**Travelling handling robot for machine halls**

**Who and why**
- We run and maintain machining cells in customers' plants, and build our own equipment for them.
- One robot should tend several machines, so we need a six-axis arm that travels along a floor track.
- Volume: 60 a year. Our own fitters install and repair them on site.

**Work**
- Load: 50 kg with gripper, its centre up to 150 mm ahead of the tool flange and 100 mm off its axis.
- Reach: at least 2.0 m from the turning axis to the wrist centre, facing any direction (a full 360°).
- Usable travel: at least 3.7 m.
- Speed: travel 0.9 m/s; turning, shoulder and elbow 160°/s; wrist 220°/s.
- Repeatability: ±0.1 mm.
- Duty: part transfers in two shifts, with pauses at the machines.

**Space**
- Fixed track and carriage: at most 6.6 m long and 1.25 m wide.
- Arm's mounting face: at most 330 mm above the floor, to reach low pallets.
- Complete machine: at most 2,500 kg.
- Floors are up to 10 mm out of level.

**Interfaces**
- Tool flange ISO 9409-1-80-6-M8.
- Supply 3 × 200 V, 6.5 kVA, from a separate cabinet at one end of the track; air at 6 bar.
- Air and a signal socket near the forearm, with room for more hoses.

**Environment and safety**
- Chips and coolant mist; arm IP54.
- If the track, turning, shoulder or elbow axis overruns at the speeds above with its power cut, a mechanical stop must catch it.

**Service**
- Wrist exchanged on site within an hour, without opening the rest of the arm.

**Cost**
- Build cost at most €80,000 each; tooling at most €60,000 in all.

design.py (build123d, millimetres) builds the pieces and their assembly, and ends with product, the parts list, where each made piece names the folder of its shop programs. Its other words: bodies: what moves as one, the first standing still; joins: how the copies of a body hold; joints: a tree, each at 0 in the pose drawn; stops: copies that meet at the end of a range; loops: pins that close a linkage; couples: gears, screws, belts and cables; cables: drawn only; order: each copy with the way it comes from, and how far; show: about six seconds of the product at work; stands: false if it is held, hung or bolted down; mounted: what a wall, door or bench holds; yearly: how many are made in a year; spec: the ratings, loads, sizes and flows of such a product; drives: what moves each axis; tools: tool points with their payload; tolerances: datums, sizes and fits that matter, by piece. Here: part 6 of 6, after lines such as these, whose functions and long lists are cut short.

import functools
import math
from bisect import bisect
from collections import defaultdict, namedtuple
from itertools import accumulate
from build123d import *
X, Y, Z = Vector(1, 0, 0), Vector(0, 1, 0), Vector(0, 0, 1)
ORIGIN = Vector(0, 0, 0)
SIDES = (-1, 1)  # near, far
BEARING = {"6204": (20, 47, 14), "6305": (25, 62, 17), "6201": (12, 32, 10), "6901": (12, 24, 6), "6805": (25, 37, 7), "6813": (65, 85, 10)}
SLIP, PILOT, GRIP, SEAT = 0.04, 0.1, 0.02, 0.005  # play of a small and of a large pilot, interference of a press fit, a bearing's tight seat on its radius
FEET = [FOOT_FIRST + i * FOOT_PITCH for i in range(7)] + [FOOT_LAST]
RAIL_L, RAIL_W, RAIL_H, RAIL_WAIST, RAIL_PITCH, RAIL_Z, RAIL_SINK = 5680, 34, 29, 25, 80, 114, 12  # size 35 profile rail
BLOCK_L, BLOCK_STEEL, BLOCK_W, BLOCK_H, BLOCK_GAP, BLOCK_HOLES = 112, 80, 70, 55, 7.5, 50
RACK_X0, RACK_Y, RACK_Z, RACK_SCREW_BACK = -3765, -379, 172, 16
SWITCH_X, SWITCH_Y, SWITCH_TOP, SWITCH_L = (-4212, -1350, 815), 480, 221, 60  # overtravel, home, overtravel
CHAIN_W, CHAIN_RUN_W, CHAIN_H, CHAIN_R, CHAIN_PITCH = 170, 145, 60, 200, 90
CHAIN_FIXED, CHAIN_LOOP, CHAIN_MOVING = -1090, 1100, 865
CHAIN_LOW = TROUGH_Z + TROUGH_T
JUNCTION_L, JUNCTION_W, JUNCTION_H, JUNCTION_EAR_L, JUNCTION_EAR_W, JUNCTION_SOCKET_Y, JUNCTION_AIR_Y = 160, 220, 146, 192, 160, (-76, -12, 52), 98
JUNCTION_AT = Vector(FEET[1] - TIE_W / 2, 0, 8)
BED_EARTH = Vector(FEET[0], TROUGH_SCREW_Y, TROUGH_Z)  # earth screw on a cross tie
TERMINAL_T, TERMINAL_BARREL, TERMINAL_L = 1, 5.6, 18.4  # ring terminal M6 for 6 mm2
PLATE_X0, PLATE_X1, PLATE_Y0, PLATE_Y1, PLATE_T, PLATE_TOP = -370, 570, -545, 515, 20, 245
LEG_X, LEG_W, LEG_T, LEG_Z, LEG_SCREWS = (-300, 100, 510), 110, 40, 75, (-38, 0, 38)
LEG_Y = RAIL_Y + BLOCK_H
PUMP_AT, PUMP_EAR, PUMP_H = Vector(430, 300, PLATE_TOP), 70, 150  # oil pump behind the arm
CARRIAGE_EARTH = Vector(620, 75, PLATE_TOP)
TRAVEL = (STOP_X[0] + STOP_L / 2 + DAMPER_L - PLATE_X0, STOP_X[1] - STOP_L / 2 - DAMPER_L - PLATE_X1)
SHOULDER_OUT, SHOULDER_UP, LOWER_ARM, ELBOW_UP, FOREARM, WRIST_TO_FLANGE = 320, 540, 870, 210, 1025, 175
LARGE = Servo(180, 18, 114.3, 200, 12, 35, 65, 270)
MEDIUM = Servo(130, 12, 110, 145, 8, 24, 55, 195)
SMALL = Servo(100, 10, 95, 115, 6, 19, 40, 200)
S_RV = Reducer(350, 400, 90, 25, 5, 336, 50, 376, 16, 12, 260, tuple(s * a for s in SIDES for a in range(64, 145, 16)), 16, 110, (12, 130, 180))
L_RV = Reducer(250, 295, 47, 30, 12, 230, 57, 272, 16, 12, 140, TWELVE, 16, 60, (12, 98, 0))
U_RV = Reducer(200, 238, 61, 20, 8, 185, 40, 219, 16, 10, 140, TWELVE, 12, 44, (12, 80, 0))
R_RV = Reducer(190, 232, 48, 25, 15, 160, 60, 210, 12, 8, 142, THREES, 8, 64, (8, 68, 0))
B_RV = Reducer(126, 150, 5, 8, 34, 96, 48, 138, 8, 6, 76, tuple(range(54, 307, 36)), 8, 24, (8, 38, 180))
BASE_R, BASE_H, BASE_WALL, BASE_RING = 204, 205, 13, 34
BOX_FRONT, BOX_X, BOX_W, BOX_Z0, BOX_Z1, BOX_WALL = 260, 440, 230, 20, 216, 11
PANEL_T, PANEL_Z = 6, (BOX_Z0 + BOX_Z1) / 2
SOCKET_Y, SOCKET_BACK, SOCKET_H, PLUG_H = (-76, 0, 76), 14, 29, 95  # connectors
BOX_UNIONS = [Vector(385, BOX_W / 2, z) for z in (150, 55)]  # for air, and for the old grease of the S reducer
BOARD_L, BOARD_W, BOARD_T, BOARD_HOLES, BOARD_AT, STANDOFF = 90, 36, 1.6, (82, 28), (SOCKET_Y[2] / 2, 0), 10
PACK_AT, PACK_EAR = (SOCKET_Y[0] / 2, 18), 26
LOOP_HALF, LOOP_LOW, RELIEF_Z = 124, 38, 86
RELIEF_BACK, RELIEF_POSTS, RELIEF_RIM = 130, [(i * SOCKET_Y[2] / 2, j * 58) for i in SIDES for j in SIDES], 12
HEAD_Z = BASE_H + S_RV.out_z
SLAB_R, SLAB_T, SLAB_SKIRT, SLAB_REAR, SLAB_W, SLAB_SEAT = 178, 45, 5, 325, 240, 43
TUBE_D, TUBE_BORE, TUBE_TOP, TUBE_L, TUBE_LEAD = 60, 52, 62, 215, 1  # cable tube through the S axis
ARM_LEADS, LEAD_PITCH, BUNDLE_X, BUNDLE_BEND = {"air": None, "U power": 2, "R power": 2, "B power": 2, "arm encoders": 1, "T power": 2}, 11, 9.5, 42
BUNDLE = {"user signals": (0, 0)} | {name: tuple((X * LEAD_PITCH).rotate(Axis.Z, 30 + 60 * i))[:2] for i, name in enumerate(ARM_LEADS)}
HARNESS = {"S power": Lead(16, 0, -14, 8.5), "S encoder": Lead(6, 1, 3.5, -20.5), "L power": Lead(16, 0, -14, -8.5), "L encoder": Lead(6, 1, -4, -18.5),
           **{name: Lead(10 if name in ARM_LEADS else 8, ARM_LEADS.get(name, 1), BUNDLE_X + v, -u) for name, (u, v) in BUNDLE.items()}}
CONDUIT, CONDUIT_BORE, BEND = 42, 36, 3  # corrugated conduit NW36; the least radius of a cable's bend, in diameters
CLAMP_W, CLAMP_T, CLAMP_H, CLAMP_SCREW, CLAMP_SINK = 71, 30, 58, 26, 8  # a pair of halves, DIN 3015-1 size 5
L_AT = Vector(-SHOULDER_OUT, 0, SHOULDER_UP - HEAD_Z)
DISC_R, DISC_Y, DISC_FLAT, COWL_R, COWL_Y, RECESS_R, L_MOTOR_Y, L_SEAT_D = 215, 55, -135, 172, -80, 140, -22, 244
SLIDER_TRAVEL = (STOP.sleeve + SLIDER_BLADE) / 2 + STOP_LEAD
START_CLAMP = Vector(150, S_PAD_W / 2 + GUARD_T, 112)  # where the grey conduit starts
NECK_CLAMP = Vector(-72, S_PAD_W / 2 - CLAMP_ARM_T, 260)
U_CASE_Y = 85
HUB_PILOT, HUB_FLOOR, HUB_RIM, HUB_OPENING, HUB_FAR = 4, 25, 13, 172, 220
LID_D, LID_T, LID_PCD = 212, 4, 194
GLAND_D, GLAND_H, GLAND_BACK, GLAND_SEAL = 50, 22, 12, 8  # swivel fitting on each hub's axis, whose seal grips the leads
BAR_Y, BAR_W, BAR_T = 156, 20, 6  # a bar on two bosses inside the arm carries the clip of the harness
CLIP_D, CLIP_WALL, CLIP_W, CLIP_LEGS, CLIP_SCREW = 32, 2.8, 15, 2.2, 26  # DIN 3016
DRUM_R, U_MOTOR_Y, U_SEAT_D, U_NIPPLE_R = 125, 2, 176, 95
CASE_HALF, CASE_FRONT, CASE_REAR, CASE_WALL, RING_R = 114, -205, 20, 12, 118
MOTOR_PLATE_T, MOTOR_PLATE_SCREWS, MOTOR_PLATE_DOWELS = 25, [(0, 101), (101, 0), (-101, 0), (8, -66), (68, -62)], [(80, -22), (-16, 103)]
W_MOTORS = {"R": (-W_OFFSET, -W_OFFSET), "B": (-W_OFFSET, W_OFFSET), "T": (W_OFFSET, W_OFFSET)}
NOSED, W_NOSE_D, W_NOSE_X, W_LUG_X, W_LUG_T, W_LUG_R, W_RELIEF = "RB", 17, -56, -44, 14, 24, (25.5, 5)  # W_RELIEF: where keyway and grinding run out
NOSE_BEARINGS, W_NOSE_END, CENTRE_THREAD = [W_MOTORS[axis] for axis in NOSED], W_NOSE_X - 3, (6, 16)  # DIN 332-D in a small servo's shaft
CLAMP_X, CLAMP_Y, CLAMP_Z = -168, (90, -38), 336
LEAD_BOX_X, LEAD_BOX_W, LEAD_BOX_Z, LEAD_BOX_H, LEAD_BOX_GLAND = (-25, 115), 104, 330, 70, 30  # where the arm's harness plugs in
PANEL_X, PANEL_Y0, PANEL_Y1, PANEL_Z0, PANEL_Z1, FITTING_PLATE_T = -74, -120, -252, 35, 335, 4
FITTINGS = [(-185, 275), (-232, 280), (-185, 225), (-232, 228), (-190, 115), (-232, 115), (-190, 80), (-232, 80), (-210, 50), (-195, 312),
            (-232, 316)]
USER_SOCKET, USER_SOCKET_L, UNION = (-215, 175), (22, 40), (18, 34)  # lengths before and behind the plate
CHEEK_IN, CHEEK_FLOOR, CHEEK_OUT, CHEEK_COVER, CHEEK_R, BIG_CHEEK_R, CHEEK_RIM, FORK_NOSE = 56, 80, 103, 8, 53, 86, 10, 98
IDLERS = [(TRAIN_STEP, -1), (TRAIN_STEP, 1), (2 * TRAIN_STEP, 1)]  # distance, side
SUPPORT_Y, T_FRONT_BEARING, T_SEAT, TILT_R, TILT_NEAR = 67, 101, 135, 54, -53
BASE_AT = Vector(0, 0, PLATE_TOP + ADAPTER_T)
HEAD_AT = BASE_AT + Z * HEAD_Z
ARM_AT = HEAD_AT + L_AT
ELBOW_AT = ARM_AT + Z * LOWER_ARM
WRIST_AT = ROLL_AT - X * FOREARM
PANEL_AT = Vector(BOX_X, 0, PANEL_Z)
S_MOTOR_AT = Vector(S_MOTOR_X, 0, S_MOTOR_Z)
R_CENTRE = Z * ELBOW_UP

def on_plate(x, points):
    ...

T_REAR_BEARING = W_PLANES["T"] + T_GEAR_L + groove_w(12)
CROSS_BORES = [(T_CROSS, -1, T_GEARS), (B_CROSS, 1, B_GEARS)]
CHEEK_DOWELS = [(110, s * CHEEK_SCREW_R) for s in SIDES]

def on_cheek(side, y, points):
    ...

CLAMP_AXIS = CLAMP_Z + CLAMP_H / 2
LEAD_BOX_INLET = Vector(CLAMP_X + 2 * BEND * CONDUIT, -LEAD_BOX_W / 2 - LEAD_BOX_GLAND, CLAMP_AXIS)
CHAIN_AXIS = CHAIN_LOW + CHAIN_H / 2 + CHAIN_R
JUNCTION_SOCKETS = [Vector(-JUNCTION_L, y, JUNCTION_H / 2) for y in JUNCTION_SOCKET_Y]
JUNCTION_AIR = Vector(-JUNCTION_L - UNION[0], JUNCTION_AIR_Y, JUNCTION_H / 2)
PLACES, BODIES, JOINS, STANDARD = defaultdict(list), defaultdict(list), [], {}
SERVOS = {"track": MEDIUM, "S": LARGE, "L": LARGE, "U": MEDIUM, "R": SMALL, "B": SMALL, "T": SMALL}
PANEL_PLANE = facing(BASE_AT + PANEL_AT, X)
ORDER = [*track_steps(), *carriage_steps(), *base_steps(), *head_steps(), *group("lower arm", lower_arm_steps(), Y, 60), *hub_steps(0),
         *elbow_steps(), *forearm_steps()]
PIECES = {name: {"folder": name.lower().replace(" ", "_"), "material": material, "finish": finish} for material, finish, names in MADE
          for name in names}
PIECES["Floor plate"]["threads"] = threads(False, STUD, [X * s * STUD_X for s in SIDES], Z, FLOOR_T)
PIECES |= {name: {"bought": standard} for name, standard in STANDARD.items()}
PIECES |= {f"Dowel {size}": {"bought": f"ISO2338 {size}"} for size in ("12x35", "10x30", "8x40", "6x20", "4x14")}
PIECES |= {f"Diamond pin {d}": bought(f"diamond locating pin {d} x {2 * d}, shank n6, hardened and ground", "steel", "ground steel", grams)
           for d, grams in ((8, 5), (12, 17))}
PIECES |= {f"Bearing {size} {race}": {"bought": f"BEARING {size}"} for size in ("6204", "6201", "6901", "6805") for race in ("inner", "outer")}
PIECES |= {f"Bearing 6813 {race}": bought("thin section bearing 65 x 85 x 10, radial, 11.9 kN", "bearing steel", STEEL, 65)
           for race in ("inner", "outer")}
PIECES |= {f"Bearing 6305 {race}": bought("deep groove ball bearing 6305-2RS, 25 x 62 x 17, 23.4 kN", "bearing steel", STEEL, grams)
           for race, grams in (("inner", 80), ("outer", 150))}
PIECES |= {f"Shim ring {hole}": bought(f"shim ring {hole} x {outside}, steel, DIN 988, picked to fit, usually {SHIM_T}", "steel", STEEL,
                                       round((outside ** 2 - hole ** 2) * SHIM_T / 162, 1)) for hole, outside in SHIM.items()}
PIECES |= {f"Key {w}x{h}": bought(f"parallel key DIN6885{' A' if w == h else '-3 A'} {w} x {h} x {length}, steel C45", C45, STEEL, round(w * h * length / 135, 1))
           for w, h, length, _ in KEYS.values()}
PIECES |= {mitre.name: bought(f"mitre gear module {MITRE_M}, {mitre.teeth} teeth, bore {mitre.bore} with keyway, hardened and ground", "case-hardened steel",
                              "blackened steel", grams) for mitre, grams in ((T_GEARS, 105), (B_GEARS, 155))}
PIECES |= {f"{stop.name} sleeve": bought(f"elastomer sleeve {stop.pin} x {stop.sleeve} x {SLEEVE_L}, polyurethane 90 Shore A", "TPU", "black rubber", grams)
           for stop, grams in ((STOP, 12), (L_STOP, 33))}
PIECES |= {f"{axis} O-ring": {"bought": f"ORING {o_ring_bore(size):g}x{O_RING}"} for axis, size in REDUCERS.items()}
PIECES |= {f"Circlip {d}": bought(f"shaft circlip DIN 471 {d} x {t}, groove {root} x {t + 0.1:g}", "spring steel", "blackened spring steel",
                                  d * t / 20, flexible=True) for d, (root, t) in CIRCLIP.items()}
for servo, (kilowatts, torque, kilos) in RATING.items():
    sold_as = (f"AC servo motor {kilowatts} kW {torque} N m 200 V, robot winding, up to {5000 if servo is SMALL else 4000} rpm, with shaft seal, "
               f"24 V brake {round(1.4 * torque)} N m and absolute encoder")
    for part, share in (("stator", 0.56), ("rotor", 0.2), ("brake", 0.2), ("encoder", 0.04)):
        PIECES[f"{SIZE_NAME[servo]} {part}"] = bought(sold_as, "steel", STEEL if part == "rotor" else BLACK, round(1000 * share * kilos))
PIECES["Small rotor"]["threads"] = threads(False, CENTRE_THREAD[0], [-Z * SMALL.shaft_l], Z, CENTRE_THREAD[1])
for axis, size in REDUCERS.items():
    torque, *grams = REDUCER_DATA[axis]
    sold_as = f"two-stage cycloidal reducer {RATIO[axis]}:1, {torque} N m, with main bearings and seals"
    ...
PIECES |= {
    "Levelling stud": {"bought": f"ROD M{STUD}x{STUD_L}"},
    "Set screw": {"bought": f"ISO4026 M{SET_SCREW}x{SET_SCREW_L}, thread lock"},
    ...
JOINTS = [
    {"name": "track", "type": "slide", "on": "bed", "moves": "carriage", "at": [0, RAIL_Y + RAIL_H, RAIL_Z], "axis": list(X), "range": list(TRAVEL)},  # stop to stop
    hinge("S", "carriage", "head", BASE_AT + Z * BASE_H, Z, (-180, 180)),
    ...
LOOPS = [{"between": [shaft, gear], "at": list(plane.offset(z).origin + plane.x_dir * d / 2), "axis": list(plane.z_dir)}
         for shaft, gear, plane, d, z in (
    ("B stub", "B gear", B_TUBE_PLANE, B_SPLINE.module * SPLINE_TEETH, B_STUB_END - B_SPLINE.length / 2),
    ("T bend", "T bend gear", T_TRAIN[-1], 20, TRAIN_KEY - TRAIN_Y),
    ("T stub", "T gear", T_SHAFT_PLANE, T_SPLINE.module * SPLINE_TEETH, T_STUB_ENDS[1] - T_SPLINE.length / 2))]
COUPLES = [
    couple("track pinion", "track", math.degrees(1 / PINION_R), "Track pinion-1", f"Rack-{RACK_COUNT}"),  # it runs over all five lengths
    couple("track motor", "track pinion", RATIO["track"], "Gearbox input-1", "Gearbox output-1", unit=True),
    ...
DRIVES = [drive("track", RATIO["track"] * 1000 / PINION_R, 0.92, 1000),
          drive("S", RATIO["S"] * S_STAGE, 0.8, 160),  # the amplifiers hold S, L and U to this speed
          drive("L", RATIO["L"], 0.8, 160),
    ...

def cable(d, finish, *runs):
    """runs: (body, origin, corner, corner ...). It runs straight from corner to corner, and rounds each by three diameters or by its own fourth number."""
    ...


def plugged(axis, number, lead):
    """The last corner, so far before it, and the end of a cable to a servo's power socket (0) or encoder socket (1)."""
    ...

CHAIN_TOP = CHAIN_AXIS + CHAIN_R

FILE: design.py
def in_chain(d, y):
    """From the junction box along the feed trough and through the energy chain, in the lane at y."""
    low, lying, far = CHAIN_AXIS - CHAIN_R, CHAIN_LOW + d / 2, CHAIN_LOOP + CHAIN_R
    return (("bed", ORIGIN, (JUNCTION_AT.X, y, low), (JUNCTION_AT.X + 200, y, low), (JUNCTION_AT.X + 300, y, lying), (CHAIN_FIXED - 160, y, lying),
             (CHAIN_FIXED - 60, y, low), (CHAIN_FIXED, y, low)),
            ("carriage", ORIGIN, (far, y, low, CHAIN_R), (far, y, CHAIN_TOP, CHAIN_R), (CHAIN_MOVING - 75, y, CHAIN_TOP)))


def beside(corners, offset, radius):
    """The corners of a lead that keeps its place in a bundle, whose middle rounds these corners by a radius. offset: from the middle, at the first."""
    points = [Vector(*p) for p in corners]
    ways = [(b - a).normalized() for a, b in zip(points, points[1:])]
    found = []
    for corner, a, b in zip(points, [ways[0], *ways], [*ways, ways[-1]]):
        mitre = (a + b).normalized()
        found.append((*(corner + offset - a * offset.dot(mitre) / a.dot(mitre)), radius - offset.dot(b) / max(a.cross(b).length, 1e-6)))
        offset -= mitre * 2 * offset.dot(mitre)
    return found


RELIEF_X, SOCKET_X = BOX_X - RELIEF_BACK, BOX_X + PANEL_T - SOCKET_BACK
BASE_LOOP = [Z * HEAD_Z, *[(i * LOOP_HALF, j * LOOP_HALF, LOOP_LOW) for i, j in ((0, 0), (0, -1), (-1, -1), (-1, -0.3))],
             *[(i * LOOP_HALF, j * LOOP_HALF, RELIEF_Z) for i, j in ((-1, 0.3), (-1, 1), (1, 1), (1, 0))], (RELIEF_X, 0, RELIEF_Z)]


def in_tube(name):
    """From the back of a base socket, or of the air union, through the relief grommet, round the base and up the S axis."""
    _, socket, x, y = HARNESS[name]
    z = RELIEF_Z - y
    if socket is None:
        mouth = BOX_UNIONS[0] - Y * UNION[1]
        fan = [mouth, mouth - Y * 35, (RELIEF_X + 23, x, z)]
    elif SOCKET_Y[socket]:
        side, middle = SOCKET_Y[socket], BUNDLE_X if name in BUNDLE else x
        fan = beside([(SOCKET_X, side, z), (SOCKET_X - 24, side, z), (RELIEF_X + 34, middle, z), (RELIEF_X, middle, z)], Y * (x - middle), 50)[:-1]
    else:
        fan = [(SOCKET_X, x, z)]
    return ("carriage", BASE_AT, *fan, *beside(BASE_LOOP, Vector(x, y), LOOP_HALF / 2)[:0:-1]), ("head", HEAD_AT, (x, y, TUBE_TOP - 15))


def oil_line(side, lane):
    """Round the plate's rear edge and along the tops of the guide blocks, to the end cap of one of them."""
    y, drop, cap, top = side * (LEG_Y - 20 + 5 * lane), PLATE_X1 + 20 + 5 * lane, LEG_X[-1 - lane] + BLOCK_L / 2, RAIL_Z + BLOCK_W / 2 + 4
    outlet, flat = PUMP_AT + Vector(55, side * (15 + 6 * lane), 20), PLATE_TOP + 4
    along = [(drop, y, top), (cap + 45, y, top), (cap + 15, y, top - 23)] if lane else [(drop, y, top - 23)]
    return cable(4, "clear", ("carriage", ORIGIN, outlet, (530 + 5 * lane, outlet.Y, flat), (530 + 5 * lane, y, flat), (drop, y, flat), *along,
                              (cap, y, top - 23)))


GLAND_TIP = HUB_FAR + LID_T + GLAND_H


def through_lower_arm(name):
    """From gland to gland, and through the clip half way; it lies still."""
    (u, v), run = BUNDLE[name], BAR_Y + BAR_T + CLIP_WALL + CLIP_D / 2
    middle = [(0, GLAND_TIP, 0), (0, run, 0), (0, run, LOWER_ARM), (0, GLAND_TIP, LOWER_ARM)]
    return cable(HARNESS[name].d, FINISH[name], ("lower arm", ARM_AT, *beside(middle, Vector(u, 0, -v), BUNDLE_BEND)))


def into_conduit(name):
    """From the base socket or the air union, up the S axis and on to the grey conduit's end sleeve."""
    (u, v), end = BUNDLE[name], GREY_START - X * 15
    middle = [(BUNDLE_X, 0, TUBE_TOP), (BUNDLE_X, 0, end.Z), (BUNDLE_X, end.Y, end.Z), end]
    return cable(HARNESS[name].d, FINISH[name], *in_tube(name), ("head", HEAD_AT, *beside(middle, Vector(v, -u), BUNDLE_BEND)[1:]))


def from_lead_box(d, finish, outlet, *corners, to):
    return cable(d, finish, ("elbow", ELBOW_AT, outlet, *corners), ("elbow", *to))


GREY, RUBBER, POWER, SIGNAL, AIR, EARTH = "#77767a plastic", "black rubber", "#202020 plastic", "#2e2e2e plastic", "#262626 plastic", "#7fa82e plastic"
FINISH = dict.fromkeys(BUNDLE, POWER) | {"arm encoders": SIGNAL, "user signals": SIGNAL, "air": AIR}
CONDUIT_R = BEND * CONDUIT
GREY_START, NECK = START_CLAMP + Vector(CLAMP_T / 2 + 5, CLAMP_H / 2, 0), NECK_CLAMP - Y * CLAMP_H / 2
GREY_LOW, GREY_TOP, GREY_REAR, GREY_NEAR = 72, 412, 425, NECK.Y - 2 * CONDUIT_R  # it passes under the lower arm's sweep, and over the guard
BLACK_Y, BLACK_REAR, BLACK_CLEAR, BLACK_TURN = GLAND_TIP + CONDUIT_R, 60, 230, -228  # it passes round the lower arm when U is at its end
PLUG_TIPS = [BASE_AT + PANEL_AT + Vector(PANEL_T + PLUG_H, y, 0) for y in SOCKET_Y]
SUPPLY_TIPS = [*[JUNCTION_AT + p - X * PLUG_H for p in JUNCTION_SOCKETS], JUNCTION_AT + JUNCTION_AIR]
AIR_TIP = BASE_AT + BOX_UNIONS[0] + Y * UNION[0]
BOX_NEAR, FITTINGS_X = -LEAD_BOX_W / 2, PANEL_X - FITTING_PLATE_T / 2
TERMINAL_END = Vector(TERMINAL_L, 0, TERMINAL_BARREL / 2)

# The cabinet, with its main switch and fuses, is left out; its cables and the air supply plug into the junction box, whose three sockets take
#   S and L power with earth, the power of the other five motors, and all signals. They lie on the floor between the beams, and are drawn as far as the next cross tie.
# Rails: drives 3 x 200 V, 6.5 kVA, from seven servo amplifiers, which the stop circuit cuts in two channels; brakes, pump and
#   switches 24 V 8 A from the cabinet's supply; encoders 5 V 1.4 A from the amplifiers, and 3.6 V from the fused pack when those are off.
# Track motor (38 A peak) and its brake: amplifier 7 and brake relay 7, by a 14 mm cable; its encoder by the 8 mm cable.
# S and L motors (95 A peak, 6 mm2) and their brakes: amplifiers and brake relays 1 and 2, by the 26 mm cable to the first base socket (100 A contacts).
# U motor (38 A peak), R, B and T motors (20 A peak) and their brakes: amplifiers and brake relays 3 to 6, by the 22 mm cable to the third (40 A contacts),
#   and by a 10 mm lead each through the grey conduit, the lower arm and the black conduit to the lead box on the elbow.
# Arm encoders and user signals (60 V 3 A): a 14 mm cable to the second base socket. The battery board feeds all seven encoders through it.
# Air (6 bar): the hose to a union in the base. User signals and air end at the fitting plate, whose other unions are capped for the user's hoses.
# Oil pump: a 24 V output, by a 6 mm cable. It feeds the rack and the six guide blocks.
# Overtravel and home switches: safety inputs, a lead each to the junction box. Overtravel trips about 130 before the shock absorbers, and the
#   stop circuit cuts the track amplifier's power at once (stop category 0), so the motor doesn't push while a pair of absorbers takes up to 560 J.
# Earth: a 6 mm2 lead each to bed and carriage, a core in each motor cable, and the housings of the base sockets.
CABLES = [
    *[cable(d, finish, *in_chain(d, y), ("carriage", ORIGIN, tip + X * 80, tip)) for (d, finish, y), tip in
      zip(((26, POWER, -20.5), (14, SIGNAL, 1.5), (22, POWER, 21.5)), PLUG_TIPS)],
    cable(10, AIR, *in_chain(10, 39.5), ("carriage", AIR_TIP, (190, 50, 10), (0, 50, 0), ORIGIN)),
    *[cable(d, finish, *in_chain(d, y), ("carriage", *plugged("track", number, 130)))
      for number, (d, finish, y) in enumerate(((14, POWER, -52.5), (8, SIGNAL, -39.5)))],
    cable(6, POWER, *in_chain(6, 49), ("carriage", PUMP_AT, (130, 0, 45), (55, 0, 40))),
    cable(5, EARTH, *in_chain(5, 60), ("carriage", CARRIAGE_EARTH, (70, 0, TERMINAL_END.Z + 2), TERMINAL_END)),
    cable(5, EARTH, ("bed", BED_EARTH, TERMINAL_END, (100, 0, 3), (200, 40, -44)), ("bed", JUNCTION_AT, (-120, 132, 12), (-120, JUNCTION_W / 2, 12))),
    *[cable(d, finish, ("bed", ORIGIN, tip, tip - X * 50, (tip.X - 180, tip.Y, d / 2), (FEET[0], tip.Y, d / 2)))
      for (d, finish), tip in zip(((26, POWER), (26, POWER), (18, SIGNAL), (10, AIR)), SUPPLY_TIPS)],
    cable(4, "clear", ("carriage", PUMP_AT, (55, 0, 20), (120, 0, 6)), ("carriage", ORIGIN, (550, RACK_Y, 251), (582, RACK_Y, 251), (582, RACK_Y, 206))),
    *[oil_line(side, lane) for side in SIDES for lane in range(len(LEG_X))],
    *[cable(6, SIGNAL, ("bed", Vector(x, 0, 0), (0, SWITCH_Y, SWITCH_TOP - SWITCH_L), (0, SWITCH_Y, 110), (way * 330, 470, 16), (way * 330, y, 16)),
            ("bed", JUNCTION_AT, (gland, y, 8), (gland, JUNCTION_W / 2, 8)))
      for x, way, y, gland in zip(SWITCH_X, (1, -1, -1), (142, 142, 132), (-90, -60, -30))],
    cable(6, "clear", ("carriage", BASE_AT, (135, -80, BASE_H - S_RV.rear), (135, -80, 38), (250, -80, 38), (BOX_UNIONS[1].X, 25, 38),
                       BOX_UNIONS[1] - Y * 50, BOX_UNIONS[1] - Y * UNION[1])),  # old grease
    *[cable(1.5, finish, ("carriage", PANEL_PLANE.origin, (-20, PACK_AT[0], z), (-28, PACK_AT[0], z), (-28, BOARD_AT[0], z), (-17.6, BOARD_AT[0], z)))
      for finish, z in (("red plastic", 30), (POWER, 32))],
    cable(5, SIGNAL, ("carriage", PANEL_PLANE.origin, (-18, *BOARD_AT), (-38, *BOARD_AT), (-38, SOCKET_Y[1], 10), (PANEL_T - SOCKET_BACK, SOCKET_Y[1], 10))),
    cable(16, POWER, *in_tube("S power"), ("head", HEAD_AT, (*HARNESS["S power"][2:], 104), (-80, 0, 130)), ("head", *plugged("S", 0, 83))),
    cable(6, SIGNAL, *in_tube("S encoder"), ("head", HEAD_AT, (*HARNESS["S encoder"][2:], 150), (-25, -22, 180)), ("head", *plugged("S", 1, 68))),
    cable(16, POWER, *in_tube("L power"), ("head", HEAD_AT, (*HARNESS["L power"][2:], 125), (-120, -130, 100)), ("head", *plugged("L", 0, 63))),
    cable(6, SIGNAL, *in_tube("L encoder"), ("head", HEAD_AT, (*HARNESS["L encoder"][2:], 90), (-28, -55, 84), (-125, -150, 80)), ("head", *plugged("L", 1, 70))),
    *[into_conduit(name) for name in BUNDLE],
    # Both conduits swivel on a hub's axis, so neither is bent or stretched as the arm moves. The leads lie loose in them, held only at the ends,
    # and take each joint's turn as twist over that length: L 135 degrees in 2.2 m, U 175 degrees in 1.4 m. They are rated for 180 degrees a metre.
    cable(CONDUIT, GREY, ("head", HEAD_AT, GREY_START, (GREY_REAR, GREY_START.Y, GREY_START.Z), (GREY_REAR, -170, GREY_START.Z), (130, -172, GREY_START.Z),
                          (-10, GREY_NEAR, 215), (NECK.X, GREY_NEAR, GREY_TOP), (NECK.X, NECK.Y, GREY_TOP), (NECK.X, NECK.Y, GREY_LOW),
                          (NECK.X, GLAND_TIP + CONDUIT_R, GREY_LOW), L_AT + Y * (GLAND_TIP + CONDUIT_R), L_AT + Y * GLAND_TIP)),
    *[through_lower_arm(name) for name in BUNDLE],
    cable(CONDUIT, RUBBER, ("elbow", ELBOW_AT, Y * GLAND_TIP, Y * BLACK_Y, (BLACK_REAR, BLACK_Y, CLAMP_AXIS), (CLAMP_X, BLACK_CLEAR, CLAMP_AXIS),
                            (CLAMP_X, BLACK_TURN, CLAMP_AXIS), (LEAD_BOX_INLET.X, BLACK_TURN, CLAMP_AXIS), LEAD_BOX_INLET)),
    from_lead_box(10, POWER, (40, BOX_NEAR, 350), (40, -135, 350), (145, -135, 70), to=plugged("U", 0, 48)),
    from_lead_box(6, SIGNAL, (40, BOX_NEAR, 385), (40, -168, 385), (110, -165, 70), to=plugged("U", 1, 43)),
    from_lead_box(10, POWER, (22, BOX_NEAR, 350), (22, -140, 350), (110, -125, 40), to=plugged("R", 0, 40)),
    from_lead_box(6, SIGNAL, (22, BOX_NEAR, 385), (22, -160, 385), (200, -125, 75), to=plugged("R", 1, 30)),
    *[from_lead_box(d, finish, (LEAD_BOX_X[1], s * y, 385), to=plugged(axis, number, lead))
      for axis, s in zip("BT", SIDES) for number, (d, finish, y, lead) in enumerate(((10, POWER, 44, 40), (6, SIGNAL, 10, 64)))],
    *[from_lead_box(HARNESS[name].d, FINISH[name], (x, BOX_NEAR, 365), (x, -150, 365), (x + 15, y, z), to=(ELBOW_AT, (FITTINGS_X + back, y, z)))
      for name, x, (y, z), back in (("user signals", -12, USER_SOCKET, USER_SOCKET_L[1]), ("air", 4, FITTINGS[2], UNION[1]))]]

SHOW = [((-300, 75, 25, -10, 0, -55, 0), 1.2), ((-300, 75, 48, -5, 0, -37, 90), 0.7), ((-1200, 0, -10, 15, 90, 60, 0), 1.3),
        ((-2250, -75, 25, -10, 0, -55, -90), 1.3), ((-2250, -75, 48, -5, 0, -37, -180), 0.7), ((0, 0, 0, 0, 0, 0, 0), 2.4)]


def pilot(point, d, play=SLIP, **more):
    """The seat of a reducer or a motor, which is finished to the gauge."""
    return {"at": list(point), "d": d + play, "size": [0, 0.05], **more}


def coaxial(axis, case_y, size, motor_y, servo, position, play=SLIP):
    """The pilots of a reducer and of the motor whose shaft stands in it, cut in one setting. play: of the motor's pilot;
    with that of the reducer's pilot and of the shaft, it takes up what the two bores may stray."""
    return [pilot(axis + Y * (case_y - 20), size.body, position=position), pilot(axis + Y * (motor_y + 2), servo.pilot, play, position=position)]


def located(points, d, position):
    return [{"at": list(p), "d": d, "position": position} for p in points]


def cover_holes(side):
    """Its dowel holes and the seats of its idler pins, reamed in one setting."""
    inside = lambda points: [Vector(u, v, CHEEK_COVER / 2) for u, v in points]
    return located(inside(CHEEK_DOWELS), 4 + SLIP, 0.025) + located(inside((x, 0) for x, s in IDLERS if s == side), 12, 0.025)


# With all fits and positions at their worst, gear centres close by 0.24 on S, 0.21 in the elbow and 0.17 in the cheeks; the backlash allows 0.27 on S and 0.22 elsewhere.
SEATS = {
    "Head": [*coaxial(L_AT, DISC_Y, L_RV, L_MOTOR_Y, LARGE, 0.08, PILOT), pilot(-Z * 2, S_RV.out_d, position=0.08) | {"size": "H7"},
             pilot(S_MOTOR_AT - Z * 3, LARGE.pilot, position=0.1), *located([Z * SLAB_T], TUBE_D, 0.08)],
    "Elbow": [*coaxial(ORIGIN, U_CASE_Y, U_RV, U_MOTOR_Y, MEDIUM, 0.06), pilot(R_CENTRE + X * (CASE_FRONT + 20), R_RV.body, position=0.08),
              *located(on_plate(CASE_REAR - 5, MOTOR_PLATE_DOWELS), 6, 0.04), *located(on_plate(W_LUG_X - 5, NOSE_BEARINGS), BEARING["6201"][1], 0.04)],
    "Motor plate": [*located([Vector(u, v, 5) for u, v in MOTOR_PLATE_DOWELS], 6 + SLIP, 0.025),
                    *[pilot(Vector(u, v, MOTOR_PLATE_T - 2), SMALL.pilot, position=0.025) | {"size": [0, 0.035]} for u, v in W_MOTORS.values()],
                    *located([Z * (T_REAR_BEARING - CASE_REAR + 3)], BEARING["6901"][1], 0.025)],
    "Fork": [*located([p for side in SIDES for p in on_cheek(side, CHEEK_OUT - 3, CHEEK_DOWELS)], 4, 0.04),
             *[seat for x, side, mitre in CROSS_BORES for seat in located(on_cheek(side, CHEEK_FLOOR - 5, [(x, 0)]), BEARING[mitre.bearing][1], 0.04)],
             *located([-Y * (SUPPORT_Y + 5)], BEARING["6813"][1], 0.04), *located([Y * (CHEEK_IN + 5)], B_RV.body + PILOT, 0.05)],
    "Near cheek cover": cover_holes(-1),
    "Far cheek cover": cover_holes(1)}

product = {
    "name": "Seventh-axis floor track with six-axis robot arm",
    "yearly": 60,
    "pieces": PIECES,
    "bodies": dict(BODIES),
    "joins": JOINS,
    "joints": JOINTS,
    "stops": [*[{"joint": "track", "at": end, "between": ["Carriage plate-1", f"Shock absorber-{number}"]} for end, number in zip(TRAVEL, (1, 3))],
              *[{"joint": "S stop", "at": s * SLIDER_TRAVEL, "between": ["Stop slider-1", f"Crash tube-{number}"]} for s, number in zip(SIDES, (1, 2))]],
    "loops": LOOPS,
    "couples": COUPLES,
    "drives": DRIVES,
    "tools": [{"on": "Tool flange-1", "at": list(WRIST_AT - X * WRIST_TO_FLANGE), "payload_kg": 50}],
    "cables": CABLES,
    "order": ORDER,
    "show": [{"move": dict(zip(SERVOS, pose)), "seconds": seconds} for pose, seconds in SHOW],
    # The dowel holes of the racks and of the adapter plate are reamed through both pieces at assembly; the programs ream each piece alone
    "tolerances": {"together": [["Rack", "Rack pad"], ["Carriage plate", "Adapter plate"]],
                   **{name: {"general": "ISO 2768-mK", "features": seats} for name, seats in SEATS.items()}},
    "stands": False,
    "mounted": [copy for copy in BODIES["bed"] if copy.startswith("Floor plate")],  # by two M12 floor anchors each
    # The mass is an estimate: 550 kg of arm, 1350 kg of track and carriage, and the adapter plate.
    "spec": {"grams": 2040000, "volts": 200, "watts": 6500, "ip": 54}}
